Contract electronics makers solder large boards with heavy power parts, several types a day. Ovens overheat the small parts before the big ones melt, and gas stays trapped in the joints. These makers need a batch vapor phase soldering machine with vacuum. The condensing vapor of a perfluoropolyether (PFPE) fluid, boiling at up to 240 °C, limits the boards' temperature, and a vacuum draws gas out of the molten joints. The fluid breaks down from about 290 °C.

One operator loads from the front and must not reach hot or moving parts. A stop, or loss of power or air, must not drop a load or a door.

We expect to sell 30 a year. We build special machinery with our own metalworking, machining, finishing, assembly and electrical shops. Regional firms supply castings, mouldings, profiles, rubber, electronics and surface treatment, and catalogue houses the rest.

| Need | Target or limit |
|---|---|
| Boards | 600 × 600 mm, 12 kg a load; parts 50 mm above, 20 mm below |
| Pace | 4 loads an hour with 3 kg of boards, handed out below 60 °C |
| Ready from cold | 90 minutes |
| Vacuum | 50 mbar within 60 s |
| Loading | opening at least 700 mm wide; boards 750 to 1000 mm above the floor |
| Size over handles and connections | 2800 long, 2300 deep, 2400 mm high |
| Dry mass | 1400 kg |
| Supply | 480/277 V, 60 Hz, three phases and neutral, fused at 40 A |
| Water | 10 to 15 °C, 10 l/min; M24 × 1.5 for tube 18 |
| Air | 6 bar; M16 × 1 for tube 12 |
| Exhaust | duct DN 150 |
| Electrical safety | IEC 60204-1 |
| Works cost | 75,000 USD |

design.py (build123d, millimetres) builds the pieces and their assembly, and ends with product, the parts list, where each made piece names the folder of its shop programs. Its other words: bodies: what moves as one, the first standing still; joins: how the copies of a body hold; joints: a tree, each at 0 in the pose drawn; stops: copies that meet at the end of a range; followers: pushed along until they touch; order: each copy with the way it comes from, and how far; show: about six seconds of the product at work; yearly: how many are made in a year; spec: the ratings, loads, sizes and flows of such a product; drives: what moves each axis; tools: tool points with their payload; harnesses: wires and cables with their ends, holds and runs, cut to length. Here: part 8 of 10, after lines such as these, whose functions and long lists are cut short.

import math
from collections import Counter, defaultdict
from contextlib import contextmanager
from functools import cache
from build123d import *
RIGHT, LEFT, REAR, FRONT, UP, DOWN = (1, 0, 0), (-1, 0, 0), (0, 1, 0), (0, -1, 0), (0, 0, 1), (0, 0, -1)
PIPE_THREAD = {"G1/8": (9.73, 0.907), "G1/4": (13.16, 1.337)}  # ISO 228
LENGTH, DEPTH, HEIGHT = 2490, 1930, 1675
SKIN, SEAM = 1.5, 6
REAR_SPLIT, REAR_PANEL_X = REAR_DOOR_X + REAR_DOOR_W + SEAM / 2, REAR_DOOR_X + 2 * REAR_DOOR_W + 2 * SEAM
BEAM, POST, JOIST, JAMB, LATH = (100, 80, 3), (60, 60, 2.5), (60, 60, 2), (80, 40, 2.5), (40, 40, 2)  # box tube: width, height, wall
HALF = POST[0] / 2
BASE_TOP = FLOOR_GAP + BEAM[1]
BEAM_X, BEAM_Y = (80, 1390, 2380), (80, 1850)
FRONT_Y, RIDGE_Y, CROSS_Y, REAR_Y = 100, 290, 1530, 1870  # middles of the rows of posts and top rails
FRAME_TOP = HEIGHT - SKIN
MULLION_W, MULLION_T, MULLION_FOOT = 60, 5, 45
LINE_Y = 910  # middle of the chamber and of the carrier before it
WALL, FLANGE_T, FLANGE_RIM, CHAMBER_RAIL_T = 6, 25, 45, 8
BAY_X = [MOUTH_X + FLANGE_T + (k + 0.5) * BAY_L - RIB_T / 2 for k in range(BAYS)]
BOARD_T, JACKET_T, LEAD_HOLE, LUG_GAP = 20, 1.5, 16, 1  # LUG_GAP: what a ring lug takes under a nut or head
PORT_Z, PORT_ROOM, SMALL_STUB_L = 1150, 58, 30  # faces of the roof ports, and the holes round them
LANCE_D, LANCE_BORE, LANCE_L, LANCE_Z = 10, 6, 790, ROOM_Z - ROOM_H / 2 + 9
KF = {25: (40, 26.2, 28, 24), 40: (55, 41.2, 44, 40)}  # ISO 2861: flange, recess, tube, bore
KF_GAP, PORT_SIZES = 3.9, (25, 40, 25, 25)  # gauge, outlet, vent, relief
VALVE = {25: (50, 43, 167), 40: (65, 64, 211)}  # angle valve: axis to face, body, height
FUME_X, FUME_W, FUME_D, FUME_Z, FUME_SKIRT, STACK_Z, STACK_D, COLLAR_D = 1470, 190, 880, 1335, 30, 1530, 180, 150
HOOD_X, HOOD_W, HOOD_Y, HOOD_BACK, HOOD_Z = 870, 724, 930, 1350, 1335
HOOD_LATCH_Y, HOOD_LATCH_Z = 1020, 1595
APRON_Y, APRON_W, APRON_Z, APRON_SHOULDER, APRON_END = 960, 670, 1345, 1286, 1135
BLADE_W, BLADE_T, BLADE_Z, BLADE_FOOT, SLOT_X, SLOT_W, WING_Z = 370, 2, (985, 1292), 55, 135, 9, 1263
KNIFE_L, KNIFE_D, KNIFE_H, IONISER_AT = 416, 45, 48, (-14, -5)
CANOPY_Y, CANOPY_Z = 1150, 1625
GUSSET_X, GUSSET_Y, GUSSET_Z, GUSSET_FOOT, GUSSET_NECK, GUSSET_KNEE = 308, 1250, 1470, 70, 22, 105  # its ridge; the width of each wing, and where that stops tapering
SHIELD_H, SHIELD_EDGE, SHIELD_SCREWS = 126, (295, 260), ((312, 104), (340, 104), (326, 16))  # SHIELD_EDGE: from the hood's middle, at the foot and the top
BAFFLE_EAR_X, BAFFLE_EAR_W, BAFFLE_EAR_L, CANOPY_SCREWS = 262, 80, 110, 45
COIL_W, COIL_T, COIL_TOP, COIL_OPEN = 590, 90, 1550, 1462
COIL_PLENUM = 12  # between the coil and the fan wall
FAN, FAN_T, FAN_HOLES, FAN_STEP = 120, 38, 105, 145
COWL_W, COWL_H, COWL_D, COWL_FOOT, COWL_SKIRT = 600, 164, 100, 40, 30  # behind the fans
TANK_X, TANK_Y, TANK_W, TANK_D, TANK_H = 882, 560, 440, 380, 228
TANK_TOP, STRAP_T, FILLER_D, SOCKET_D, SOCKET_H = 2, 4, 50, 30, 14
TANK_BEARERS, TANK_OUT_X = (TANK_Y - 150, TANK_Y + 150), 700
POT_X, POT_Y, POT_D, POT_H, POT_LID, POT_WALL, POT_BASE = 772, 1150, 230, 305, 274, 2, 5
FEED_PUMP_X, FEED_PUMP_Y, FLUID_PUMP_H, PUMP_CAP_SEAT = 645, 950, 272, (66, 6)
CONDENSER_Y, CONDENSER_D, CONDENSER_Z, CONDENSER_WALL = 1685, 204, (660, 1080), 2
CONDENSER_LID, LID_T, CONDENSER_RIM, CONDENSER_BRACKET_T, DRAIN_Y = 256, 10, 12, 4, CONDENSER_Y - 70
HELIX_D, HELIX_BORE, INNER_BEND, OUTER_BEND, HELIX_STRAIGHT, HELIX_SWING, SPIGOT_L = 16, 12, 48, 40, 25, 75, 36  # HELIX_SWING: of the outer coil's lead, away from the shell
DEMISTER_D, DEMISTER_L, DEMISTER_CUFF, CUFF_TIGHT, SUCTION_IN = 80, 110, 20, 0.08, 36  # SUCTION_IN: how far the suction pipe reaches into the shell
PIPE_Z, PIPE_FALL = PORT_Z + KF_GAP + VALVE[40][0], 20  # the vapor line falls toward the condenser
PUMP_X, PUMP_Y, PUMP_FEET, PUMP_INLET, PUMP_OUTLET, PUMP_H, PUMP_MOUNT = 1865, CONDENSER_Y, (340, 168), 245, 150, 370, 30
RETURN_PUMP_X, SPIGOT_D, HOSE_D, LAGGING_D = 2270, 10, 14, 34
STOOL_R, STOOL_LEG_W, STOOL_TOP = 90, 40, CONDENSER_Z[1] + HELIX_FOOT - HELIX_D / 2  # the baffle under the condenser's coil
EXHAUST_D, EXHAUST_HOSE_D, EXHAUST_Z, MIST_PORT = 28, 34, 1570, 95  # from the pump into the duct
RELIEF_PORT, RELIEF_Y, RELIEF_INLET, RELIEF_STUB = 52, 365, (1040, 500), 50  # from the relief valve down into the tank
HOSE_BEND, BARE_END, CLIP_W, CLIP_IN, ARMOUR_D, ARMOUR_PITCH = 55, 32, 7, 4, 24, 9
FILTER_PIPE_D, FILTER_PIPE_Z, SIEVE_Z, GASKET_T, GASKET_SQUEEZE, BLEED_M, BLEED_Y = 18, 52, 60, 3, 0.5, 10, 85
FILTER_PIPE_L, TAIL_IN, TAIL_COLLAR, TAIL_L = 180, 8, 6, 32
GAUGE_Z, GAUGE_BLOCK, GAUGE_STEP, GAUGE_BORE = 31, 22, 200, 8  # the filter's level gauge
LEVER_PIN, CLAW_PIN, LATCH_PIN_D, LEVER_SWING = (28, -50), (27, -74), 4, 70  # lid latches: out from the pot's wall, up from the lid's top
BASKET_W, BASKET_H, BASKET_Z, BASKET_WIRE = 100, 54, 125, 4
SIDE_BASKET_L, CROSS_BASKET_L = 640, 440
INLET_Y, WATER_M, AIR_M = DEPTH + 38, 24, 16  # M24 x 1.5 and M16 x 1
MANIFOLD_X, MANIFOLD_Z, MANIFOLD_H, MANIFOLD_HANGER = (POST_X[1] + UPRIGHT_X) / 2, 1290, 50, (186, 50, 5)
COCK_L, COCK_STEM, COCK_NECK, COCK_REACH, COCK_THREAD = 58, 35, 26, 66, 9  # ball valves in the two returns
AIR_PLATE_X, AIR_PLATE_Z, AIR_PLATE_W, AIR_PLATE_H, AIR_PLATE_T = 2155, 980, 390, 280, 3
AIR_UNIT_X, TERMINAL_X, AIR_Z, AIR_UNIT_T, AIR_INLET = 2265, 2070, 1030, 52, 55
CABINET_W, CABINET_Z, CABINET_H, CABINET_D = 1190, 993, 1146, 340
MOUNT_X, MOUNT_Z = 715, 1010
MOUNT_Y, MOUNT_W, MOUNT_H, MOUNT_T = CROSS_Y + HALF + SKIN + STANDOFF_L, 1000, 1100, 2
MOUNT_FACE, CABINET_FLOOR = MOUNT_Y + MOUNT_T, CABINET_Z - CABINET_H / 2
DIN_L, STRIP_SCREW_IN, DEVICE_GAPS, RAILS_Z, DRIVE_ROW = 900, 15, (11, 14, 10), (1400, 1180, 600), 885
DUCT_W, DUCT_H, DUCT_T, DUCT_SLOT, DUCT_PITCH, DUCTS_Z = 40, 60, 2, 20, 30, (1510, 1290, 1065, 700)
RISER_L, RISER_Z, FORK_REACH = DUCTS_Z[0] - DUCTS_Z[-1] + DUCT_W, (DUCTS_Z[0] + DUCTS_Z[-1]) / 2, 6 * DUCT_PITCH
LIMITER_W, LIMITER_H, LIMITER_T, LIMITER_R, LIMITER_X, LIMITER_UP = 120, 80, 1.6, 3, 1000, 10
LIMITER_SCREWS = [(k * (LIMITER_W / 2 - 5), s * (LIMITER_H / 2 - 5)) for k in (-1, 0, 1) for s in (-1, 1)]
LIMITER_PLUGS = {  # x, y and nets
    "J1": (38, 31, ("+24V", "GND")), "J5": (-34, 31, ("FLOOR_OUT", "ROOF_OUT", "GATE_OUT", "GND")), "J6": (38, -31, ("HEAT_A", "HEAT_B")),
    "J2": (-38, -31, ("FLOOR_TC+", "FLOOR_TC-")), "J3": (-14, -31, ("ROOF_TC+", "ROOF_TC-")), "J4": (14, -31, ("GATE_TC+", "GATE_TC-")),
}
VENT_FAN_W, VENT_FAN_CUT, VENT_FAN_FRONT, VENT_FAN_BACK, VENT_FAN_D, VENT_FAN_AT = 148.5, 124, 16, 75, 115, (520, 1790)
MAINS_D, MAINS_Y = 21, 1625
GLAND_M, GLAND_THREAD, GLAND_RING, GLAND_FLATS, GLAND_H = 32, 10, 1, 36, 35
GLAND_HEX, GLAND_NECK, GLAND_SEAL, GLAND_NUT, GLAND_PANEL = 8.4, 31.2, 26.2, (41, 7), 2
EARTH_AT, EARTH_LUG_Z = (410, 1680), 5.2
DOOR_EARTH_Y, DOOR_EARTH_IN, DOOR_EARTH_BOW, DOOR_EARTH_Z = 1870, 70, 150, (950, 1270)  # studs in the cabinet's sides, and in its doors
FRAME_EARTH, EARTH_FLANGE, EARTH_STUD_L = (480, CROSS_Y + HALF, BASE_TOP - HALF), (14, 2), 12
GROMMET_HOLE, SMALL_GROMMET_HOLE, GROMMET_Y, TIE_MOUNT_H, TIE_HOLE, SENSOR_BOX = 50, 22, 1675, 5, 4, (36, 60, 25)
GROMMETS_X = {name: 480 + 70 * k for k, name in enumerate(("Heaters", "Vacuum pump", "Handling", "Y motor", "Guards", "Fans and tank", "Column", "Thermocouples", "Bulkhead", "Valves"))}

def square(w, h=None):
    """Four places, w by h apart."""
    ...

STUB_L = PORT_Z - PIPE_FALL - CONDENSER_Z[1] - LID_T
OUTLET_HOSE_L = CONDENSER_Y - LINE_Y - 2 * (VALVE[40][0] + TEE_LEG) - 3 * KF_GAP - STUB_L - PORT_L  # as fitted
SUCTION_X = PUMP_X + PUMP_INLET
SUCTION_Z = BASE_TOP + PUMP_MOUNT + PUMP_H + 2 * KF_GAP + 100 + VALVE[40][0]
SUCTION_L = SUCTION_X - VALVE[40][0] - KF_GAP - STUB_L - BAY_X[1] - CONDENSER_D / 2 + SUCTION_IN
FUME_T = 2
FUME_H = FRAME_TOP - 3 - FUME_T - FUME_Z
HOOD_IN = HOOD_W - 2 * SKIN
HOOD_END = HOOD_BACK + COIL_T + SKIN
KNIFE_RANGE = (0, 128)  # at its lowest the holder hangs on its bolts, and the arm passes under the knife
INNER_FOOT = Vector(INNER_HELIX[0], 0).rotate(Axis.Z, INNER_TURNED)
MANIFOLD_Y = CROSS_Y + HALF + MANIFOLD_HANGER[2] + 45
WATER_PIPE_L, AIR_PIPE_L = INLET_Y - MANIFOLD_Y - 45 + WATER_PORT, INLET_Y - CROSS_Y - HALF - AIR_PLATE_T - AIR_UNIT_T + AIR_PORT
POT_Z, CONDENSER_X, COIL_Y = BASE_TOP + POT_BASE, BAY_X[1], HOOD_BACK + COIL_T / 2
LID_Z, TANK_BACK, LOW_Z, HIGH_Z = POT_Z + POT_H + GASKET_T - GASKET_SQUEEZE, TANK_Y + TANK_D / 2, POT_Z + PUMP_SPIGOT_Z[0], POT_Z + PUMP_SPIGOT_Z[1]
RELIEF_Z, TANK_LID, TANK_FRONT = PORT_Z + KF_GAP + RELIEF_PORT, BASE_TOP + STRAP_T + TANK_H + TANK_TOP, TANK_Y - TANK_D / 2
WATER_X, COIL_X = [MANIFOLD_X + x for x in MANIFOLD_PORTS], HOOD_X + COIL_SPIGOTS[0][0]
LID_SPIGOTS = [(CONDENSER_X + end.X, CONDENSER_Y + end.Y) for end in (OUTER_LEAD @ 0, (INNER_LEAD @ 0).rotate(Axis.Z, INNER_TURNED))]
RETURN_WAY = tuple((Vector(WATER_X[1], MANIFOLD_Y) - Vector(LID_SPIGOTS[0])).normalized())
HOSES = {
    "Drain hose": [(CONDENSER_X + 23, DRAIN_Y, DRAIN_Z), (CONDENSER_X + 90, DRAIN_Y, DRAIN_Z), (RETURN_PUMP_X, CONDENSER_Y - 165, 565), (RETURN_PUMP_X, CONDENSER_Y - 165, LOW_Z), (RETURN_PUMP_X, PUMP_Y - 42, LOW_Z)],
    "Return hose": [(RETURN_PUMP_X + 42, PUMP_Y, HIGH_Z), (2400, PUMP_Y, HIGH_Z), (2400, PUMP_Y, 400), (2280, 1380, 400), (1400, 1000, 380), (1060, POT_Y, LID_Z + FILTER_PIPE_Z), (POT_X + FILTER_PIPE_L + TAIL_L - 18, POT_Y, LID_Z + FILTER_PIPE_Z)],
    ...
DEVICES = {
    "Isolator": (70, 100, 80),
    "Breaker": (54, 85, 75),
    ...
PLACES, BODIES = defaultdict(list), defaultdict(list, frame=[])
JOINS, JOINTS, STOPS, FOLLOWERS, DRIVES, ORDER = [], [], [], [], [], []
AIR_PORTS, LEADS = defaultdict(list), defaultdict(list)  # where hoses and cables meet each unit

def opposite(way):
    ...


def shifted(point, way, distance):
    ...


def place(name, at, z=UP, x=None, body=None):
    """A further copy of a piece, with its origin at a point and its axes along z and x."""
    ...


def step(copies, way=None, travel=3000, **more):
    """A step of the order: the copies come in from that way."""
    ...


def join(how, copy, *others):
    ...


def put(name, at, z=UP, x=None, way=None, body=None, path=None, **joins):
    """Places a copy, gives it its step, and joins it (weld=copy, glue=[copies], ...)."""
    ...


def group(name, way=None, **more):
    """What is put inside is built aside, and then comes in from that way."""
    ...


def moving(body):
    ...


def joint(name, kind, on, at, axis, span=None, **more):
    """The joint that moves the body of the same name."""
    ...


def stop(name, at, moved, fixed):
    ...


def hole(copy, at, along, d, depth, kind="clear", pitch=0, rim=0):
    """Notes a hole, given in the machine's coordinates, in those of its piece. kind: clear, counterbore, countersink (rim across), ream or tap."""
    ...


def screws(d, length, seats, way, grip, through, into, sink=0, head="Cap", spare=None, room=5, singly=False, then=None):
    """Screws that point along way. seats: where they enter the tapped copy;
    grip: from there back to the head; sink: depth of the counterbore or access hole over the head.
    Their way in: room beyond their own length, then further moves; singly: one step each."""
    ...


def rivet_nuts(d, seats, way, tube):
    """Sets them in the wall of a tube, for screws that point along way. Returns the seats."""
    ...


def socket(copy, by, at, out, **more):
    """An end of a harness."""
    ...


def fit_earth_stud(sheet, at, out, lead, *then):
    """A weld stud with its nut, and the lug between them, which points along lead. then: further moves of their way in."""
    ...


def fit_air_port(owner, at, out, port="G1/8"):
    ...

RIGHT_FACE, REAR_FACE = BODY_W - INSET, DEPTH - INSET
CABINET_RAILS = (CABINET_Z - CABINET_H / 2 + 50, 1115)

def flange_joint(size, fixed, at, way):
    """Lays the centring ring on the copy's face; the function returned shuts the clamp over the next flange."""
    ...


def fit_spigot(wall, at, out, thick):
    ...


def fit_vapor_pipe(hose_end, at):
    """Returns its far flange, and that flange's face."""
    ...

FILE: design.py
def fit_vacuum(f, ports):
    """Returns the condenser's drain and its water coils."""
    leg, above, lifted = VALVE[40][0], PORT_Z + KF_GAP, [[0, 0, 10], [0, -200, 0], [1500, 0, 0]]
    for k, name in ((0, "Vacuum gauge"), (2, "Vent valve"), (3, "Relief valve")):
        shut = flange_joint(25, ports[k], (BAY_X[k], LINE_Y, PORT_Z), UP)
        shut(put(name, (BAY_X[k], LINE_Y, above), x=REAR, path=lifted), FRONT)
    shut = flange_joint(40, ports[1], (CONDENSER_X, LINE_Y, PORT_Z), UP)
    outlet = shut(put("Vacuum valve", (CONDENSER_X, LINE_Y, above), x=REAR, path=lifted), FRONT)
    shut, y = flange_joint(40, outlet, (CONDENSER_X, LINE_Y + leg, PIPE_Z), REAR), LINE_Y + leg + KF_GAP
    line = shut(put("Outlet hose", (CONDENSER_X, y, PIPE_Z), REAR, way=REAR), UP)
    shut = flange_joint(40, *fit_vapor_pipe(line, (CONDENSER_X, y + OUTLET_HOSE_L, PIPE_Z - PIPE_FALL)), REAR)
    elbow = shut(put("Elbow", (CONDENSER_X, CONDENSER_Y, above - PIPE_FALL), x=FRONT, way=REAR), UP)

    shut, (z0, z1), centre = flange_joint(40, elbow, (CONDENSER_X, CONDENSER_Y, above - PIPE_FALL), DOWN), CONDENSER_Z, (CONDENSER_X, CONDENSER_Y)
    with group("condenser", path=[[0, 0, -10], [0, 1000, 0]]):
        shell = put("Condenser shell", (*centre, z0))
        bottom = put("Condenser bottom", (*centre, z0 - WALL), way=DOWN, weld=shell)
        rim = put("Condenser flange", (*centre, z1 - CONDENSER_RIM), way=UP, weld=shell)
        bracket = put("Condenser bracket", (CONDENSER_X, CROSS_Y + HALF, (z0 + z1) / 2), way=FRONT, weld=shell)
        start = (CONDENSER_X + CONDENSER_D / 2 - SUCTION_IN, CONDENSER_Y, SUCTION_Z)
        hole(shell, start, RIGHT, KF[40][2], SUCTION_IN + 2)
        pipe = put("Suction pipe", start, RIGHT, way=RIGHT, weld=shell)
        suction = put("Weld flange", shifted(start, RIGHT, SUCTION_L + STUB_L), RIGHT, way=RIGHT, weld=pipe)
        hole(bottom, (CONDENSER_X, DRAIN_Y, z0), DOWN, LANCE_D, WALL)
        tap = put("Spigot", (CONDENSER_X, DRAIN_Y, z0 - SPIGOT_L), way=DOWN, weld=bottom)
        drain = put("Fluid valve", (CONDENSER_X, DRAIN_Y, z0 - SPIGOT_L + 10), DOWN, FRONT, DOWN, crimp=tap)  # its nut swages the ferrules onto the tube
        put("Demister", shifted(start, RIGHT, DEMISTER_CUFF), LEFT, path=[[-DEMISTER_CUFF - 5, 0, 0], [0, 0, 500]], press=pipe)  # pushed on by its spring cuff
        put("Condenser seal", (*centre, z1 - 0.8), way=UP)
        with group("condenser lid", UP):
            lid = put("Condenser lid", (*centre, z1))
            inlet = put("Weld flange", (*centre, PORT_Z - PIPE_FALL), way=UP, weld=lid)
            for spot in LID_SPIGOTS:
                hole(lid, (*spot, z1), UP, HELIX_D, LID_T)
            with group("condenser coils", DOWN):
                inner = put("Inner coil", (*centre, z1), x=tuple(INNER_FOOT), weld=lid)
                coil = put("Condenser coil", (*centre, z1), way=DOWN, weld=[inner, lid])
            put("Condenser baffle", (*centre, STOOL_TOP), way=DOWN, weld=coil)
        screws(6, 20, [tuple((Pos(*centre, z1) * spot).position) for spot in PolarLocations(CONDENSER_LID / 2 - 9, 6, 30)], DOWN, LID_T, lid, rim)
    shut(inlet, RIGHT)
    screws(6, 12, [(CONDENSER_X + x, CROSS_Y + HALF, (z0 + z1) / 2 + z) for x, z in square(64, 30)], REAR, JOIST[2], f["condenser"], bracket, JOIST[0] - JOIST[2])

    shut = flange_joint(40, suction, (SUCTION_X - leg - KF_GAP, CONDENSER_Y, SUCTION_Z), RIGHT)
    valve = shut(put("Vacuum valve", (SUCTION_X, PUMP_Y, SUCTION_Z - leg), x=LEFT, way=RIGHT), UP)
    feet, foot_z = [(PUMP_X + x, PUMP_Y + y) for x, y in square(*PUMP_FEET)], BASE_TOP + PUMP_MOUNT
    shut = flange_joint(40, valve, (SUCTION_X, PUMP_Y, SUCTION_Z - leg), DOWN)
    with group("vacuum pump", path=[[0, 0, -10], [0, 1000, 0]]):
        pump = put("Vacuum pump", (PUMP_X, PUMP_Y, foot_z))
        for name, x, lugs in (("Mist filter", PUMP_X + PUMP_OUTLET, LEFT), ("Pump bellows", SUCTION_X, RIGHT)):
            on_pump = flange_joint(40, pump, (x, PUMP_Y, foot_z + PUMP_H), UP)
            fitted = on_pump(put(name, (x, PUMP_Y, foot_z + PUMP_H + KF_GAP), way=UP), lugs)
    shut(fitted, RIGHT)
    mounts = [put("Pump mount", (x, y, BASE_TOP), way=REAR) for x, y in feet]
    screws(8, 20, [(x, y, foot_z) for x, y in feet], DOWN, 12, [], mounts, head="Hex", spare=1)
    for k, bearer in enumerate(f["pump"]):
        screws(8, 12, [(x, y, BASE_TOP) for x, y in feet[2 * k : 2 * k + 2]], UP, JOIST[2], bearer, mounts[2 * k : 2 * k + 2], JOIST[1] - JOIST[2], spare=1)
    for pilot, size, (x, y, z) in ((outlet, 40, (CONDENSER_X, LINE_Y, above)), (valve, 40, (SUCTION_X, PUMP_Y, SUCTION_Z - leg)), ("Vent valve-1", 25, (BAY_X[2], LINE_Y, above))):
        fit_air_port(pilot, (x, y, z + VALVE[size][2]), UP)
    return drain, (inner, coil)


# ---------------- Hoods


def fit_toggle_latch(name, wall, keeper, at, out, toward, *then):
    """It is welded to its wall at the bench, and only shut at this step. The claw leans on the lid or keeper while the lever lifts it."""
    axis, claw_body = out.cross(Vector(toward)), f"{name} claw"
    base, lever, claw = (place(piece, at, toward, out, body) for piece, body in (("Lid latch", "frame"), ("Lid latch lever", name), ("Lid latch claw", claw_body)))
    step([base, lever, claw], path=[tuple(60 * out), *then])
    join("weld", base, wall)
    lever_pin, claw_pin = (shifted(shifted(at, out, x), toward, z) for x, z in (LEVER_PIN, CLAW_PIN))
    joint(name, "hinge", "frame", lever_pin, axis, (0, LEVER_SWING), holds_by=[lever, base])
    joint(claw_body, "hinge", name, claw_pin, axis, (-90, 0))
    stop(name, 0, lever, base)
    FOLLOWERS.append({"joint": claw_body, "between": [claw, keeper], "toward": 1})


def fit_fume_hood(f):
    middle = FUME_X + FUME_W / 2
    with group("fume hood", path=[[0, 0, -150], [1500, 0, 0]]):
        side = put("Fume hood side", (FUME_X, LINE_Y, FUME_Z), RIGHT)
        shoulders = [put("Fume hood shoulder", (middle, LINE_Y, FUME_Z), x=turn, way=RIGHT, weld=side) for turn in (LEFT, RIGHT)]
        with group("fume hood back", RIGHT):
            other = put("Fume hood back", (FUME_X + FUME_W, LINE_Y, FUME_Z), LEFT)
            hole(other, (FUME_X + FUME_W, LINE_Y, EXHAUST_Z), LEFT, EXHAUST_D, FUME_T)
            put("Exhaust stub", (middle, LINE_Y, EXHAUST_Z), way=LEFT, weld=other)
        join("weld", other, *shoulders)
        top = put("Fume hood top", (middle, LINE_Y, FUME_Z + FUME_H), way=UP, weld=[side, other, *shoulders])
        put("Exhaust collar", (middle, LINE_Y, FUME_Z + FUME_H + FUME_T), way=UP, weld=top)
    for way, rail, shoulder in zip((FRONT, REAR), f["stack"], shoulders):
        for x in (-60, 60):
            screws(5, 13, [shifted((middle + x, LINE_Y, FRAME_TOP - LATH[1] / 2), way, STACK_D / 2)], way, FUME_T, shoulder, rail, head="Tapping", then=[(-x, 0, 0), (0, 0, -500), (-2000, 0, 0)])

def fit_cooling_hood(f):
    """Returns the coil."""
    coil_z = (APRON_Z + COIL_TOP) / 2
    with group("cooling hood", path=[[0, -40, 0], [0, 0, -150], [0, -2000, 0]]):
        apron = put("Apron", (HOOD_X, APRON_Y, APRON_Z))
        cheeks = [put(name, (HOOD_X + way[0] * HOOD_W / 2, HOOD_Y, HOOD_Z), way, way=way, weld=apron) for name, way in (("Left cheek", LEFT), ("Right cheek", RIGHT))]
        wall = put("Fan wall", (HOOD_X, HOOD_END, coil_z), FRONT, way=UP, weld=cheeks)
        canopy = put("Canopy", (HOOD_X, (CANOPY_Y + HOOD_BACK) / 2 - SKIN, CANOPY_Z), way=UP, weld=cheeks)
        for s in (-1, 1):
            put("Hood gusset", (HOOD_X + s * GUSSET_X, GUSSET_Y, GUSSET_Z), x=(1, 1, 0), path=[[-s * 100, 0, 0], [0, -1000, 0]], weld=canopy)
        baffle = put("Coil baffle", (HOOD_X, HOOD_BACK, APRON_Z), REAR, way=UP, weld=[apron, *cheeks])
        ears = [(HOOD_X + ear + x, HOOD_BACK - BAFFLE_EAR_L + 20, CANOPY_Z + SKIN) for ear, x in square(2 * BAFFLE_EAR_X, CANOPY_SCREWS)]
        screws(5, 13, ears, UP, SKIN, canopy, baffle, head="Tapping")
        for s in (-1, 1):
            out = [[-s * 150, 0, 0], [0, -1000, 0]]
            shield = put("Coil shield", (HOOD_X, HOOD_BACK - SKIN - SKIN * (s < 0), APRON_Z), (0, -s, 0), path=[[0, -10, 0], *out])
            screws(5, 13, [(HOOD_X + s * x, HOOD_BACK - SKIN, APRON_Z + z) for x, z in SHIELD_SCREWS], REAR, SKIN, shield, baffle, head="Tapping", then=out)
        for k in range(4):
            name, at = f"fan {k + 1}", (HOOD_X + (k - 1.5) * FAN_STEP, HOOD_END, coil_z)
            fan = [place("Fan frame", at, REAR), place("Fan rotor", at, REAR, body=name)]
            step(fan, REAR)
            screws(5, 13, [(at[0] + x, HOOD_END, coil_z + z) for x, z in square(FAN_HOLES)[::2]], FRONT, 5, fan[0], wall, FAN_T - 5, "Tapping")
            joint(name, "hinge", "frame", at, REAR)
            LEADS["fans"].append(socket(fan[0], "lead", (at[0], HOOD_END + FAN_T / 2, coil_z - FAN / 2), DOWN))
            DRIVES.append({"joint": name, "by": fan, "rated": 0.03, "peak": 0.05, "speed": 24000, "brake": False})
        cowl = put("Fan cowl", (HOOD_X, HOOD_END + COWL_D, coil_z), REAR, way=REAR)
        screws(5, 13, [(HOOD_X + x, HOOD_END, coil_z + z) for x, z in square(COIL_W + 60, 140)], FRONT, SKIN, cowl, wall, head="Tapping")
    for k, (way, side) in enumerate(zip((LEFT, RIGHT), cheeks)):
        fit_toggle_latch(f"hood latch {k + 1}", side, f["keepers"][k], shifted((HOOD_X, HOOD_LATCH_Y, HOOD_LATCH_Z), way, HOOD_W / 2), Vector(way), REAR, (0, 0, -200), (0, -2000, 0))
    coil = put("Cooling coil", (HOOD_X, COIL_Y, APRON_Z), path=[[0, 0, -215], [0, -150, 0], [-2000, 0, 0]])
    for way, side in zip((RIGHT, LEFT), cheeks):
        screws(6, 12, [shifted((HOOD_X, COIL_Y - COIL_PLENUM / 2, coil_z), way, -HOOD_IN / 2)], way, SKIN, side, coil)
    with moving("knife height"):
        knife_y, knife_z = APRON_Y - 8 - KNIFE_D / 2, BLADE_Z[0] - 2
        with group("air knife", FRONT):
            holder = put("Knife holder", (HOOD_X, APRON_Y - 2, BLADE_Z[0]))
            knife = put("Air knife", (HOOD_X, knife_y, knife_z), way=DOWN)
            screws(6, 12, [(HOOD_X + s * (BLADE_W / 2 - 14), knife_y - 12, knife_z) for s in (-1, 1)], DOWN, 2, holder, knife, spare=1)
            port = (HOOD_X + KNIFE_L / 2, knife_y, knife_z - 14)
            AIR_PORTS["knife"].append(socket(put("Knife fitting", port, RIGHT, way=RIGHT), "fitting", shifted(port, RIGHT, 32), RIGHT))
            LEADS["knife"].append(socket(knife, "lead", (port[0], knife_y + IONISER_AT[0], knife_z + IONISER_AT[1]), RIGHT))
    screws(8, 20, [(HOOD_X + x, APRON_Y + SKIN, WING_Z) for x in (-SLOT_X, SLOT_X)], FRONT, 0, [], [], head="Hex")
    bolt = BODIES["frame"][-1]
    for x in (-SLOT_X, SLOT_X):
        put("Washer", (HOOD_X + x, APRON_Y - 2, WING_Z), FRONT, way=FRONT)
        put("Wing nut", (HOOD_X + x, APRON_Y - 4, WING_Z), FRONT, (1, 0, 1), FRONT)
    joint("knife height", "slide", "frame", (HOOD_X, APRON_Y, WING_Z), UP, KNIFE_RANGE, holds_by=[holder, apron])
    for end in KNIFE_RANGE:
        stop("knife height", end, holder, bolt)
    return coil


# ---------------- Fluid, water and air


def fit_fluid_pump(base, x, y):
    pump, cap = place("Fluid pump", (x, y, POT_Z)), place("Pump cap", (x, y, POT_Z + FLUID_PUMP_H))
    step([pump, cap], UP)
    join("press", cap, pump)
    screws(5, 12, [(x + a, y + b, POT_Z) for a, b in square(66)[::2]], DOWN, 6, pump, base)
    return pump


def fit_tank_and_filter(f):
    """Returns what the hoses go on."""
    ends, floor, away = {}, BASE_TOP + STRAP_T, [[0, 0, 30], [-2000, 0, 0]]
    feet = [rivet_nuts(6, [(TANK_X + s * (TANK_W / 2 + 16), y, BASE_TOP) for s in (-1, 1)], DOWN, bearer) for bearer, y in zip(f["tank"], TANK_BEARERS)]
    with group("tank", path=away):
        trough = put("Tank trough", (TANK_X, TANK_Y, floor))
        walls = [put("Tank end", (x, TANK_Y, floor), RIGHT, way=UP, weld=trough) for x in (TANK_X - TANK_W / 2, TANK_X + TANK_W / 2 - SKIN)]
        for end, x, out in (("tank in", POT_X, REAR), ("tank out", TANK_OUT_X, FRONT)):
            root = shifted((x, TANK_Y, LOW_Z), out, TANK_D / 2 - 4)
            ends[end] = put("Tank valve", shifted(root, out, SPIGOT_L / 2), out, way=out, crimp=fit_spigot(trough, root, out, 4))  # its nut swages a ferrule onto the tube
        straps = [put("Tank strap", (TANK_X, y, BASE_TOP), way=DOWN, weld=trough) for y in TANK_BEARERS]
        top = put("Tank top", (TANK_X, TANK_Y, floor + TANK_H), way=UP, weld=[trough, *walls])
        hole(top, (*RELIEF_INLET, TANK_LID), DOWN, EXHAUST_D, TANK_TOP)
        ends["relief"] = put("Small port tube", (*RELIEF_INLET, TANK_LID + RELIEF_STUB), DOWN, way=UP, weld=top)
        filler = (TANK_X, TANK_Y - 120, TANK_LID)
        hole(top, filler, DOWN, FILLER_D, TANK_TOP)
        spot = (TANK_X - 150, *filler[1:])
        hole(top, spot, DOWN, 16, TANK_TOP)
        hole(put("Tank socket", spot, way=UP, weld=top), shifted(spot, UP, SOCKET_H), DOWN, 16, SOCKET_H, "tap")
        tap = (TANK_X + TANK_W / 4, TANK_Y - TANK_D / 2 + 4, floor + 14)
        outlet = fit_spigot(trough, tap, FRONT, 4)
        put("Level probe", shifted(spot, UP, SOCKET_H), way=UP)
        put("Filler cap", filler, way=UP, press=top)
        put("Drain valve", shifted(tap, FRONT, SPIGOT_L / 2), FRONT, way=FRONT, crimp=outlet)  # its nut swages a ferrule onto the tube
    for strap, seats in zip(straps, feet):
        screws(6, 16, seats, DOWN, STRAP_T, strap, [])
    seats = [seat for bearer, x in zip(f["filter"], (-60, 60)) for seat in rivet_nuts(6, [(POT_X + x, POT_Y + y, BASE_TOP) for y in (-230, 135)], DOWN, bearer)]
    with group("filter", path=away):
        base = put("Filter base", (POT_X, POT_Y, BASE_TOP))
        shell = put("Filter shell", (POT_X, POT_Y, POT_Z), way=UP, weld=base)
        ends["filter out"] = fit_spigot(shell, (POT_X, POT_Y - POT_D / 2 + 4, LOW_Z), FRONT, 5)
        sieve = put("Filter sieve", (POT_X, POT_Y, POT_Z + SIEVE_Z), way=UP, weld=shell)
        put("Level gauge", (POT_X + POT_D / 2, POT_Y, POT_Z + GAUGE_Z), way=RIGHT, weld=shell)
        for z in (GAUGE_Z, GAUGE_Z + GAUGE_STEP):
            hole(shell, (POT_X + POT_D / 2 + 1, POT_Y, POT_Z + z), LEFT, GAUGE_BORE, 5)
        put("Filter charge", (POT_X, POT_Y, POT_Z + SIEVE_Z + SKIN), way=UP, rests=sieve)
        with group("filter lid", UP):
            lid = put("Filter lid", (POT_X, POT_Y, LID_Z))
            pipe = put("Filter pipe", (POT_X, POT_Y, LID_Z), way=UP, weld=lid)
            ends["filter in"] = put("Hose tail", (POT_X + FILTER_PIPE_L, POT_Y, LID_Z + FILTER_PIPE_Z), RIGHT, way=RIGHT, weld=pipe)
            put("Filter gasket", (POT_X, POT_Y, LID_Z - GASKET_T), way=DOWN, glue=lid)
            bleed = (POT_X, POT_Y + BLEED_Y, LID_Z + POT_BASE)
            hole(lid, bleed, DOWN, BLEED_M, POT_BASE, "tap", 1)
            put("Bleed valve", bleed, way=UP)
        for k in range(3):
            out = Vector(FRONT).rotate(Axis.Z, 120 * k)
            fit_toggle_latch(f"lid latch {k + 1}", shell, lid, shifted((POT_X, POT_Y, LID_Z + POT_BASE), out, POT_D / 2), out, UP, (0, 0, 500))
        ends["feed pump"] = fit_fluid_pump(base, FEED_PUMP_X, FEED_PUMP_Y)
    screws(6, 16, seats, DOWN, POT_BASE, base, [])
    seats = [seat for bearer, s in zip(f["pump"], (-1, 1)) for seat in rivet_nuts(6, [(RETURN_PUMP_X + 30, PUMP_Y + s * PUMP_FEET[1] / 2, BASE_TOP)], DOWN, bearer)]
    with group("return pump", path=[[0, 0, 5], [1000, 0, 0]]):
        base = put("Pump plate", (RETURN_PUMP_X, PUMP_Y, BASE_TOP))
        ends["return pump"] = fit_fluid_pump(base, RETURN_PUMP_X, PUMP_Y)
    screws(6, 16, seats, DOWN, POT_BASE, base, [])
    return ends


def fit_hoses(f, ends, drain, helices, coil, injector):
    cocks = []
    with group("water manifold", REAR):
        manifold = put("Water manifold", (MANIFOLD_X, MANIFOLD_Y, MANIFOLD_Z))
        for name, way in (("coil water valve", DOWN), ("condenser water valve", UP)):
            port = shifted((WATER_X[1], MANIFOLD_Y, MANIFOLD_Z), way, MANIFOLD_H / 2)
            neck = shifted(shifted(port, way, COCK_STEM), LEFT, COCK_NECK)
            hole(manifold, port, opposite(way), PIPE_THREAD["G1/4"][0], COCK_THREAD + 1, "tap", PIPE_THREAD["G1/4"][1])
            cocks.append(place("Water valve", port, way, LEFT))
            handle = place("Water valve handle", neck, LEFT, body=name)
            step([cocks[-1], handle], way)
            joint(name, "hinge", "frame", neck, RIGHT, (0, 90), holds_by=[handle, cocks[-1]])
    screws(6, 12, [(MANIFOLD_X + x, CROSS_Y + HALF + MANIFOLD_HANGER[2], MANIFOLD_Z) for x in (-30, 30)], REAR, MANIFOLD_HANGER[2], f["manifold"], manifold)
    for x in WATER_X:
        put("Water pipe", (x, INLET_Y - WATER_PIPE_L, MANIFOLD_Z), REAR, way=REAR)
    riser = put("Return pipe", (*LID_SPIGOTS[0], CONDENSER_Z[1] + SPIGOT_L), x=RETURN_WAY, way=UP, weld=helices[1])  # an orbital butt weld
    between = [(drain, ends["return pump"]), (ends["return pump"], ends["filter in"]), (ends["filter out"], ends["tank in"]), (ends["tank out"], ends["feed pump"]),
               (ends["feed pump"], injector), (coil, manifold), (coil, cocks[0]), (manifold, helices[0]), (cocks[1], riser), ("Mist filter-1", "Exhaust stub-1"), ("Relief valve-1", ends["relief"])]
    for (name, way), pair in zip(HOSES.items(), between):
        line = place(name, way[0])
        step([line], in_place="threaded")
        join("crimp", line, *pair)  # the nuts of its ends swage their ferrules onto the tubes; the two wide hoses bear no pressure, and have ear clips
        if name not in ("Exhaust hose", "Relief hose"):
            continue
        for end, onward in ((way[0], way[1]), (way[-1], way[-2])):
            along = (Vector(onward) - Vector(end)).normalized()
            clip = place("Large hose clip", shifted(end, along, CLIP_IN), along)
            step([clip], in_place="threaded")  # slid onto the hose before that is pushed on
            join("clamp", clip, line)


def fit_air(f):
    """Returns the plate that carries the air units."""
    back = CROSS_Y + HALF
    seats = rivet_nuts(6, [(AIR_PLATE_X + k * (AIR_PLATE_W / 2 - 20), back, sum(CONDENSER_Z) / 2) for k in (-1, 1)], FRONT, f["condenser"])
    face, panel = back + AIR_PLATE_T, put("Air plate", (AIR_PLATE_X, back, AIR_PLATE_Z), REAR, path=[[0, 0, 100], [0, 1000, 0]])
    screws(6, 16, seats, FRONT, AIR_PLATE_T, panel, [])
    for name, x, pattern, thick in (("Air unit", AIR_UNIT_X, (64, 40), AIR_UNIT_T), ("Valve terminal", TERMINAL_X, (164, 80), 32)):
        device = put(name, (x, face, AIR_Z), REAR, way=REAR)
        screws(4, 12, [(x + a, face, AIR_Z + b) for a, b in square(*pattern)[::2]], FRONT, 8, device, panel, thick - 8, room=40)
    put("Air pipe", (AIR_UNIT_X + AIR_INLET, INLET_Y - AIR_PIPE_L, AIR_Z), REAR, way=REAR)
    return panel


# ---------------- Electrics


def fit_baskets(f):
    z, y0 = BASKET_Z + BASKET_H - 12, TANK_BEARERS[1] + 40
    for beam, x, y, along, wall in ((f["sides"][0], BEAM_X[0] + BEAM[0] / 2, y0 + SIDE_BASKET_L, FRONT, LEFT), (f["sides"][1], BEAM_X[1] - BEAM[0] / 2, y0, REAR, RIGHT)):
        mesh = put("Side basket", (x, y, BASKET_Z), x=along, path=[[0, 0, 300], [-2000, 0, 0]])
        screws(5, 12, [(x, DEPTH / 2 + s * 165, z) for s in (-1, 1)], wall, 2, mesh, beam)
    for middle in (POT_X - 100 - CROSS_BASKET_L / 2, POT_X + 100 + CROSS_BASKET_L / 2):
        mesh = put("Cross basket", (middle + CROSS_BASKET_L / 2, CROSS_Y - HALF, BASKET_Z), x=LEFT, path=[[0, -2, 0], [0, 0, 150], [-2000, 0, 0]])
        screws(6, 16, [(middle + x, CROSS_Y - HALF, z) for x in (-150, 150)], REAR, 2, mesh, f["cross"], head="Tapping")


# The devices on each rail, and those screwed to the plate, by their marks in the circuit
ROWS = [
    {"Q0": "Isolator", "K1": "Contactor", "K2": "Contactor", **dict.fromkeys(("F1", "F2", "F3"), "Breaker"), "F4": "Motor breaker", **dict.fromkeys(("F5", "F6"), "Small breaker"), "K3": "Contactor", "G1": "Power supply",
     "K4": "Contactor", "K5": "Motor relays"},
    {**dict.fromkeys(("V1", "V2", "V3"), "Heater relay"), "S1": "Safety relay", "A2": "Signal module", "A3": "Signal module", "A1": "Controller", "F7": "Circuit protector",
     "S2": "Safety relay", "S3": "Safety relay"},
    {"X0": "Feed terminals", "X1": "Power terminals", **dict.fromkeys(("X2", "X3", "X4"), "Terminal row")},
]
FOOTED = {"T1": ("Transformer", -330), "U1": ("Servo amplifier", -120), "U2": ("Servo amplifier", 0)}
PANEL = {}  # mark: its copy, x and z


def fit_mounting_plate():
    panel = put("Mounting plate", (MOUNT_X, MOUNT_Y, MOUNT_Z), REAR)

    def strip(name, x, z, along, length, grip):
        copy = put(name, (x, MOUNT_FACE, z), REAR, along, REAR)
        screws(5, 13, [shifted((x, MOUNT_FACE, z), along, k * (length / 2 - STRIP_SCREW_IN)) for k in (-1, 0, 1)], FRONT, grip, copy, panel, head="Tapping")
        return copy

    for z in DUCTS_Z:
        strip("Wiring duct", MOUNT_X, z, LEFT, DIN_L, DUCT_T)
    for s in (-1, 1):
        strip("Riser duct", MOUNT_X + s * (DIN_L + DUCT_W) / 2, RISER_Z, UP, RISER_L, DUCT_T)
    for z, row, gap in zip(RAILS_Z, ROWS, DEVICE_GAPS):
        rail, x, units = strip("Mounting rail", MOUNT_X, z, LEFT, DIN_L, 1), MOUNT_X - DIN_L / 2 + 50, []
        for mark, name in row.items():
            middle = x + DEVICES[name][0] / 2
            copies = [place(name, (middle, MOUNT_FACE, z), REAR)]
            if name == "Isolator":
                copies.append(place("Isolator handle", (middle, MOUNT_FACE, z), REAR, body="main switch"))
                joint("main switch", "hinge", "frame", (middle, MOUNT_FACE, z), REAR, (0, 90), holds_by=copies[::-1])
            units.append(copies)
            PANEL[mark], x = (copies[0], middle, z), x + DEVICES[name][0] + gap
        for copies in units[::-1]:
            step(copies, REAR)
            join("snap", copies[0], rail)
    for mark, (name, x) in FOOTED.items():
        PANEL[mark] = (put(name, (MOUNT_X + x, MOUNT_FACE, DRIVE_ROW), REAR, way=REAR), MOUNT_X + x, DRIVE_ROW)
        w, h, _ = DEVICES[name]
        screws(5, 13, [(MOUNT_X + x + a, MOUNT_FACE, DRIVE_ROW + b) for a, b in square(w - 20, h + 15)[:: 1 if name == "Transformer" else 2]], FRONT, 3, PANEL[mark][0], panel, head="Tapping")
    spots = [(LIMITER_X + x, MOUNT_FACE, DRIVE_ROW + z) for x, z in LIMITER_SCREWS]
    for spot in spots:
        hole(panel, spot, FRONT, 3, MOUNT_T, "tap")
    posts = [place("Board standoff", spot, REAR) for spot in spots]
    step(posts, REAR)
    put("Limiter board", (LIMITER_X, MOUNT_FACE + LIMITER_UP, DRIVE_ROW), REAR, way=REAR)
    screws(3, 6, [shifted(spot, REAR, LIMITER_UP) for spot in spots], FRONT, LIMITER_T, [], posts)
    return panel


def fit_cabinet(f):
    back, inside = CROSS_Y + HALF, CABINET_FLOOR + SKIN
    hung = [rivet_nuts(6, [(MOUNT_X + s * (MOUNT_W / 2 + 30), back, z) for s in (-1, 1)], FRONT, rail) for rail, z in zip(f["cabinet"], CABINET_RAILS)]
    with group("cabinet", REAR):
        case = put("Cabinet", (REAR_SPLIT, back, CABINET_Z), FRONT)
        for way in (RIGHT, LEFT):
            fit_earth_stud(case, (REAR_SPLIT - way[0] * (CABINET_W / 2 - SKIN), DOOR_EARTH_Y, DOOR_EARTH_Z[0]), way, UP, (0, 500, 0))
        spots = [(MOUNT_X + x, MOUNT_Z + HALF + z) for x, z in square(MOUNT_W - 24, MOUNT_H - 24 - POST[1])]  # the lower pair clears the rail behind
        standoffs = [put("Plate standoff", (x, back + SKIN, z), REAR, way=REAR) for x, z in spots]
        screws(6, 10, [(x, back + SKIN, z) for x, z in spots], REAR, SKIN, case, standoffs, head="Button")
        with group("mounting plate", REAR):
            panel = fit_mounting_plate()
        screws(6, 10, [(x, MOUNT_Y, z) for x, z in spots], FRONT, MOUNT_T, panel, standoffs, head="Button")
        for name, channel in (("Duct cover", "Wiring duct"), ("Riser cover", "Riser duct")):
            for k, at in enumerate(PLACES[channel], 1):
                put(name, shifted(at.position, REAR, DUCT_H), REAR, Plane(at).x_dir, REAR, snap=f"{channel}-{k}")
        put("Cabinet fan", (*VENT_FAN_AT, CABINET_FLOOR), DOWN, way=DOWN, snap=case)  # its air leaves by the outlet in the door
        for x in GROMMETS_X.values():
            hole(case, (x, GROMMET_Y, inside), DOWN, GROMMET_HOLE, SKIN)
            put("Grommet", (x, GROMMET_Y, CABINET_FLOOR), way=DOWN, snap=case)
        inlet = (PANEL["X0"][1], MAINS_Y)
        hole(case, (*inlet, inside), DOWN, GLAND_M + 0.5, SKIN)
        step([place(name, (*inlet, CABINET_FLOOR), DOWN) for name in ("Mains gland", "Gland seal", "Gland dome")], DOWN)
        put("Gland nut", (*inlet, inside - GLAND_PANEL), DOWN, path=[[0, 0, 20], [0, 500, 0]])
        screws(6, 20, [(*EARTH_AT, inside)], UP, SKIN, case, [])  # earth stud
        nuts = [put("Earth nut", (*EARTH_AT, inside + z), path=[[0, 0, 25], [0, 500, 0]]) for z in (0, EARTH_LUG_Z + LUG_GAP)]
        LEADS[case].append(socket(nuts[0], "ring M6", (*EARTH_AT, inside + EARTH_LUG_Z), FRONT, row=UP))
        mullion = put("Rear mullion", (REAR_SPLIT, REAR_FACE, CABINET_Z), FRONT, way=REAR)
        for way in (UP, DOWN):
            seats = [shifted((REAR_SPLIT + x, REAR_FACE - MULLION_FOOT + 12, CABINET_Z), way, CABINET_H / 2 - SKIN) for x in (-18, 18)]
            screws(5, 13, seats, way, MULLION_T, mullion, case, head="Tapping")
    for seats in hung:
        screws(6, 16, seats, FRONT, SKIN, case, [])
    step([place("Earth nut", shifted(FRAME_EARTH, REAR, EARTH_FLANGE[1] + LUG_GAP), REAR)], REAR, 2 * EARTH_STUD_L)


# ---------------- Wiring
#
# Mains 480 V, 3 phases and N, 26 A (site fuse 40 A): gland, feed terminals X0, isolator Q0.
#   Heaters 9 x 1900 W at 277 V: safety contactors K1 and K2, breakers F1 to F3, relays V1 to V3 for floor, roof and bulkhead, terminals X1.
#   Vacuum pump 1100 W, 2.2 A: also behind K1 and K2, then motor breaker F4 (set to 2.2 A; it trips on overload or a lost phase), contactor K3, X1.
#   230 V, 4.3 A: F5, transformer T1 with its fuse and earth link, servo amplifiers U1 (X axis) and U2 (Y axis), cabinet fan.
#   24 V, 20 A: F6, supply G1, and the channels of F7 for logic (2 A), safety (2 A), valves (4 A), motors (10 A) and the column (4 A); its 0 V is earthed at X1.
# Switches come in to module A2, the arm's light sensors to A3, and temperatures and pressure to the analogue inputs of controller A1, by the terminals X2 to X4.
# Module A3 works the valves, K3, and through the fused relays K5 the fluid pumps and fans; A1 works the water valve, the window's bolt and the tower.
# Safety relay S1 (stop button and door switches, two loops) drops S2, S3 and contactor K4, which feeds A3 and K5: every drive and heater stops.
# Safety relay S2 (window, two loops) drops both torque channels of the servos and dumps the air; the chamber stays heated for loading.
# Safety relay S3 (limiter board and the nine cut-outs in series) drops K1 and K2. S1 and S3 stay out until the reset button is pressed,
#   whose current passes the mirror contacts of their contactors.
# Lift, press and grippers hang on 5/3 valves with a coil for each way. Without current these centre and vent both lines, so that
#   the check valves in the cylinders shut: a stop, a dead output or a loss of air leaves each axis where it is.
#   A1 works the lift only with PRESS_OPEN, and the press only with LIFT_DOWN.
# Pump-down: the outlet valve opens first, and the condenser draws the vapor off (150 g/s, about 12 s). The suction valve opens
#   at 300 mbar, or when the gauge stops falling; from there on the coils take more than the pump draws.
# Each harness leaves the cabinet by a grommet of its own:
#   Heaters (X1) and Thermocouples (limiter board): heaters, thermocouples, cut-outs.      Vacuum pump (X1), with the frame's earth.      Y motor (U2).
#   Handling (U1, X2): X motor, the arm's sensors, thermometer.      Guards (X2): door switches, signal tower.
#   Fans and tank (X3): cooling fans, feed pump, both level switches.      Column (X3, A1): screen, buttons, window lock, lamp.
#   Bulkhead (X4): piston sensors, mouth sensor, ioniser.      Valves (X4): air, water, injection and condensate valves, return pump, gauge, vapor thermocouple.
# Air at 6 bar: inlet, regulator with dump valve, valve terminal; from there to grippers, vacuum valves, air knife and bulkhead.

HARNESSES = []
POWER_LEVEL, CONTROL_LEVEL = 18, 40  # over the mounting plate
PHASES, MAINS_COLOURS = ("L1", "L2", "L3"), ("brown", "black", "grey", "blue", "green-yellow")
ZONE_AMPS = {"FLOOR": (13.7, 6.9, 6.9), "ROOF": (6.9, 13.7, 6.9), "GATE": (0, 0, 6.9)}
INPUTS = ("LIFT_DOWN", "LIFT_UP", "PRESS_OPEN", "PRESS_SHUT", "FRONT_OPEN", "FRONT_SHUT", "REAR_OPEN", "REAR_SHUT", "CARRIER", "TANK_LEVEL", "FILTER_LEVEL", "WATER_FLOW", "START", "MOUTH_CLEAR", "ARM_BACK", "UNDER_CLEAR")
OUTPUTS = ("LIFT_RAISE", "LIFT_LOWER", "PRESS_ON", "PRESS_OFF", "GRIP_OPEN", "GRIP_SHUT", "OUTLET", "SUCTION", "VENT", "KNIFE", "INJECT", "DRAIN")
VAPOR = ("VAPOR_TC+", "VAPOR_TC-")
MOTORS = ("FEED_PUMP", "RETURN_PUMP", "FANS")
LAMPS = ("GREEN", "AMBER", "RED", "SOUNDER")
STOP_LOOPS = ("LOOP1_0", "LOOP2_0", "LOOP1_4", "LOOP2_4")  # through the stop button and three doors
WINDOW_LOOPS = ("WINDOW1_0", "WINDOW2_0", "WINDOW1_1", "WINDOW2_1")
TERMINALS = defaultdict(list)  # the nets on each group of terminals, from its first pin on
FIELD = {}  # net: the group of terminals by which it leaves the panel


def pin(group, net):
    """The terminal of a group that carries the net. On the bridged rows and the supply each wire has its own; elsewhere two share a twin ferrule."""
    nets = TERMINALS[group]
    if net not in nets or group[0] in "XG":
        nets.append(net)
    return f"{group}.{len(nets) - nets[::-1].index(net)}"


def looped(net, size, amps, *groups):
    """Wires that loop a net from one group of terminals to the next."""
    return [[net, pin(a, net), pin(b, net), size, amps] for a, b in zip(groups, groups[1:])]


def three_phase(word, size, amps, *groups):
    each = amps if isinstance(amps, tuple) else (amps,) * 3
    return [wire for phase, load in zip(PHASES, each) if load for wire in looped(word + phase, f"{size} mm2 black 600 V", load, *groups)]


def run_length(points, radius):
    """Of a wire that is led through the points, with bends of that radius where there is room."""
    legs = [Vector(b) - Vector(a) for a, b in zip(points, points[1:])]
    length = sum(leg.length for leg in legs)
    for a, b in zip(legs, legs[1:]):
        turn = math.radians(a.get_angle(b))
        corner = min(radius * math.tan(turn / 2), a.length, b.length)
        length -= corner * (2 - turn / math.tan(turn / 2)) if corner else 0
    return math.ceil(length)


def panel_harness(name, level, side, bend, wires):
    """Single wires with ferrules. Each group of terminals feeds the nearest duct, and the riser on that side joins the ducts."""
    y, riser_x = MOUNT_FACE + level, MOUNT_X + side * (DIN_L + DUCT_W) / 2
    ends, holds, runs, drops = {}, {}, [], defaultdict(list)
    for group in dict.fromkeys(terminal.rpartition(".")[0] for wire in wires for terminal in wire[1:3]):
        if group in LIMITER_PLUGS:
            x, z = LIMITER_X - LIMITER_PLUGS[group][0], DRIVE_ROW + LIMITER_PLUGS[group][1]
            up, ends[group] = 1 if z > DRIVE_ROW else -1, {"board": "Limiter board-1", "ref": group, "keyed": "coding keys"}
            way = [(x, MOUNT_FACE + 32, z), (x, MOUNT_FACE + 55, z), (x, y, z + 70 * up)]
        else:
            copy, x, z = PANEL[group.split()[0]]
            (w, h, _), up = DEVICES[copy.rpartition("-")[0]], 1 if group.split()[1] in ("in", "top") else -1
            ends[group] = {"on": copy, "by": "ferrule", "at": [x, y, z + up * h / 2], "out": [0, 0, up], "row": LEFT, "pitch": min(10, (w - 4) // len(TERMINALS[group]))}
            way = [(x, y, z + up * (h / 2 + 5))]
        duct_z = min((height for height in DUCTS_Z if (height - z) * up > 0), key=lambda height: abs(height - z))
        slot_x = MOUNT_X + DUCT_PITCH * round((x - MOUNT_X) / DUCT_PITCH)
        drops[duct_z].append((group, [*way, (slot_x, y, duct_z - up * (DUCT_W / 2 + 6)), (slot_x, y, duct_z)]))

    def lay(start, way, end, along, duct):
        inside = len(way) == 2 and (Vector(way[1]) - Vector(way[0])).dot(Vector(along))
        runs.append({"via": [start, run_length(way, bend), *way[1:-1], end], "dressed": True, **({"in": duct} if inside else {})})

    def gather(branches, along, duct):
        """Joins branches, the farthest first, into one bundle along a duct. Returns where that starts, and its way so far."""
        start, way = branches[0]
        for group, drop in branches[1:]:
            if drop[-1] != way[0]:
                node = f"fork {len(holds) + 1}"
                holds[node] = {"at": drop[-1], "along": along}
                lay(start, way + drop[-1:] * (drop[-1] != way[-1]), node, along, duct)
                start, way = node, drop[-1:]
            lay(group, drop, start, along, duct)
        return start, way

    rows, riser = [], f"Riser duct-{1 if side < 0 else 2}"
    for z in sorted(drops):
        row = sorted(drops[z], key=lambda drop: side * drop[1][-1][0])
        for (_, nearer), (_, farther) in zip(row[::-1], row[-2::-1]):
            if 0 < abs(farther[-1][0] - nearer[-1][0]) <= FORK_REACH:
                farther.append(nearer[-1])  # neighbours lie side by side in the duct, and join the bundle together
        start, way = gather(row, RIGHT, f"Wiring duct-{DUCTS_Z.index(z) + 1}")
        rows.append((start, [*way, (riser_x, y, z)]))
    start, way = gather(rows[:-1], UP, riser)
    lay(start, way + rows[-1][1][::-1], rows[-1][0], UP, riser)
    HARNESSES.append({"name": name, "after": "@mounting plate", "ends": ends, "holds": holds, "runs": runs, "wires": wires})


def wire_power():
    wires = three_phase("", 10, 26, "X0 in", "Q0 in") + three_phase("ON_", 10, 26, "Q0 out", "K1 in") + three_phase("ON_", 10, 3, "K1 in", "F5 in", "F6 in")
    wires += three_phase("K1_", 10, 22.9, "K1 out", "K2 out") + three_phase("HEAT_", 10, 22.9, "K2 in", "F1 in", "F2 in", "F3 in", "F4 in")
    for n, (zone, amps) in enumerate(ZONE_AMPS.items(), 1):
        wires += three_phase(f"F{n}_", 4, amps, f"F{n} out", f"V{n} in") + three_phase(f"{zone}_", 4, amps, f"V{n} out", "X1 in")
    wires += three_phase("F4_", 1.5, 2.2, "F4 out", "K3 out") + three_phase("PUMP_", 1.5, 2.2, "K3 in", "X1 in")
    wires += three_phase("F5_", 1.5, (2.1, 2.1, 0), "F5 out", "T1 in") + three_phase("F6_", 1.5, 0.9, "F6 out", "G1 out")
    for net, colour in (("230V_L", "black"), ("230V_N", "blue")):
        wires += looped(net, f"1.5 mm2 {colour}", 4.3, "T1 out", "U1 in", "U2 in") + looped(net, f"1.5 mm2 {colour}", 0.1, "T1 out", "X1 in")
    wires += looped("N", "10 mm2 blue 600 V", 13.7, "X0 in", "X1 in") + looped("PE", "10 mm2 green-yellow", 0, "X0 in", "X1 in")
    wires += looped("PE", "2.5 mm2 green-yellow", 0, "X1 in", "T1 in", "U1 in", "U2 in", "G1 out")
    panel_harness("Panel power", POWER_LEVEL, -1, 20, wires)

def wire_control():
    TERMINALS.update({plug: list(nets) for plug, (_, _, nets) in LIMITER_PLUGS.items()})
    signal, supply, common = "0.5 mm2 blue", "0.75 mm2 blue", "0.75 mm2 white"
    wires = looped("24V_SUPPLY", "6 mm2 blue", 16, "G1 bottom", "F7 top") + looped("GND", "2.5 mm2 white", 9, "X3 top", "G1 bottom", "X4 top")
    wires += looped("GND", common, 1.5, "G1 bottom", "S3 top", "S2 top", "F7 top", "A1 top", "A3 top", "A2 top", "S1 top", "V3 top", "V2 top", "V1 top", *(f"K{n} bottom" for n in range(1, 6)))
    wires += looped("GND", common, 0.5, "X3 top", "J1", "U2 bottom", "U1 bottom", "X2 top") + [["GND>PE", pin("X2 top", "GND"), pin("X1 top", "PE"), "2.5 mm2 green-yellow", 0]]
    wires += looped("+24V", supply, 1, "F7 bottom", "A1 top", "A2 top") + looped("+24V", supply, 1, "F7 bottom", "J1", "X4 top", "X3 top", "X2 top") + looped("24V_SAFETY", supply, 1.5, "F7 bottom", "S1 top")
    wires += looped("24V_COLUMN", "1.5 mm2 blue", 4, "F7 bottom", FIELD["24V_COLUMN"])
    for word, amps, group in (("VALVES", 2, "A3 top"), ("MOTORS", 8, "K5 bottom")):
        wires += looped(f"24V_{word}", "1.5 mm2 blue", amps, "F7 bottom", "K4 top") + looped(f"K4_{word}", "1.5 mm2 blue", amps, "K4 bottom", group)
    for nets, size, amps, group in ((INPUTS[:-2], signal, 0.01, "A2 bottom"), (INPUTS[-2:], signal, 0.01, "A3 top"), (OUTPUTS, supply, 0.4, "A3 bottom"), (MOTORS, supply, 3, "K5 top"),
                                    ((*LAMPS, "WATER", "LOCK", "PRESSURE", "BOARD_TEMP"), signal, 0.6, "A1 bottom"),
                                    (VAPOR, "0.5 mm2 green", 0, "A1 bottom"), (STOP_LOOPS, signal, 0.05, "S1 bottom"), (WINDOW_LOOPS, signal, 0.05, "S2 bottom")):
        wires += [wire for net in nets for wire in looped(net, size, amps, group, FIELD[net])]
    wires += [wire for net in LIMITER_PLUGS["J5"][2] for wire in looped(net, signal, 0.001, "J5", "A1 bottom")]
    for net, *groups in (
            ("LOOP1_1", "X3 top", "X2 top"), ("LOOP2_1", "X3 top", "X2 top"), ("ENABLED", "A2 top", "S1 top", "S2 top", "S3 top", "K4 bottom"),
            ("RESET", FIELD["RESET"], "K4 top", "K1 top"), ("K4_OPEN", "K4 bottom", "S1 top"), ("K1_OPEN", "K1 bottom", "K2 bottom"), ("K2_OPEN", "K2 top", "S3 top"),
            ("TORQUE_1", "S2 bottom", "U2 bottom", "U1 bottom"), ("TORQUE_2", "S2 bottom", "U2 bottom", "U1 bottom"), ("SAFE", "A2 top", "S2 top", FIELD["SAFE"]),
            ("HEAT_A", "S3 bottom", "J6"), ("HEAT_B", "J6", FIELD["HEAT_B"]), ("HEAT_C", FIELD["HEAT_C"], "S3 bottom"), ("K1_COIL", "S3 top", "K1 bottom"), ("K2_COIL", "A1 top", "S3 top", "K2 bottom"),
            ("K3_COIL", "A3 top", "K3 bottom"), *((f"{net}_ON", "A3 top", "K5 bottom") for net in MOTORS), *((f"{zone}_ON", "A1 top", f"V{n} top") for n, zone in enumerate(ZONE_AMPS, 1))):
        wires += looped(net, supply, 0.3, *groups)
    panel_harness("Panel control", CONTROL_LEVEL, 1, 12, wires)


def wire_inlet():
    """The mains cable leaves under the rear beam."""
    y, under = MOUNT_FACE + POWER_LEVEL, RAILS_Z[-1] - DEVICES["Terminal row"][1] / 2
    (feed, x, _), (row, row_x, _) = PANEL["X0"], PANEL["X1"]
    gland, outside = (x, MAINS_Y, CABINET_FLOOR - GLAND_H / 2), (x, DEPTH + 20, MAINS_D)
    inner, outer = [(x, y, under - 5), (x, y, under - 40), (x, MAINS_Y, CABINET_FLOOR + 40), gland], [gland, (x, MAINS_Y, MAINS_D), outside]
    HARNESSES.append({
        "name": "Mains", "after": "@cabinet",
        "ends": {"X0": {"on": feed, "by": "ferrule", "at": [x, y, under], "out": DOWN, "row": LEFT, "pitch": 10}, "site": {"by": "open", "at": outside, "out": FRONT}},
        "holds": {"gland": {"by": "Gland seal-1", "at": gland, "along": DOWN}},
        "runs": [["X0", run_length(inner, 60), *inner[1:-1], "gland", run_length(outer, 150), *outer[1:-1], "site"]],
        "cables": [{"kind": "5x10 cable 600 V", "d": MAINS_D, "from": "X0", "to": "site",
                    "cores": [[net, str(k + 1), str(k + 1), colour, 26 * (net in PHASES)] for k, (net, colour) in enumerate(zip(TERMINALS["X0 in"], MAINS_COLOURS))]}]})


# From a socket to where its cable is free
STAND_OUT = {"M12 power 4": 46, "M12 12": 40, "M12 8": 40, "M12 4": 40, "pluggable 5.08 4": 10, "pluggable 5.08 2": 10, "RJ45": 22, "USB-A": 30, "ring M6": 16, "ring M4": 12, "ferrule": 5, "spring": 2}
CORE_COLOURS = ("brown", "blue", "black", "white", "grey", "pink", "violet", "orange", "red", "green", "yellow")
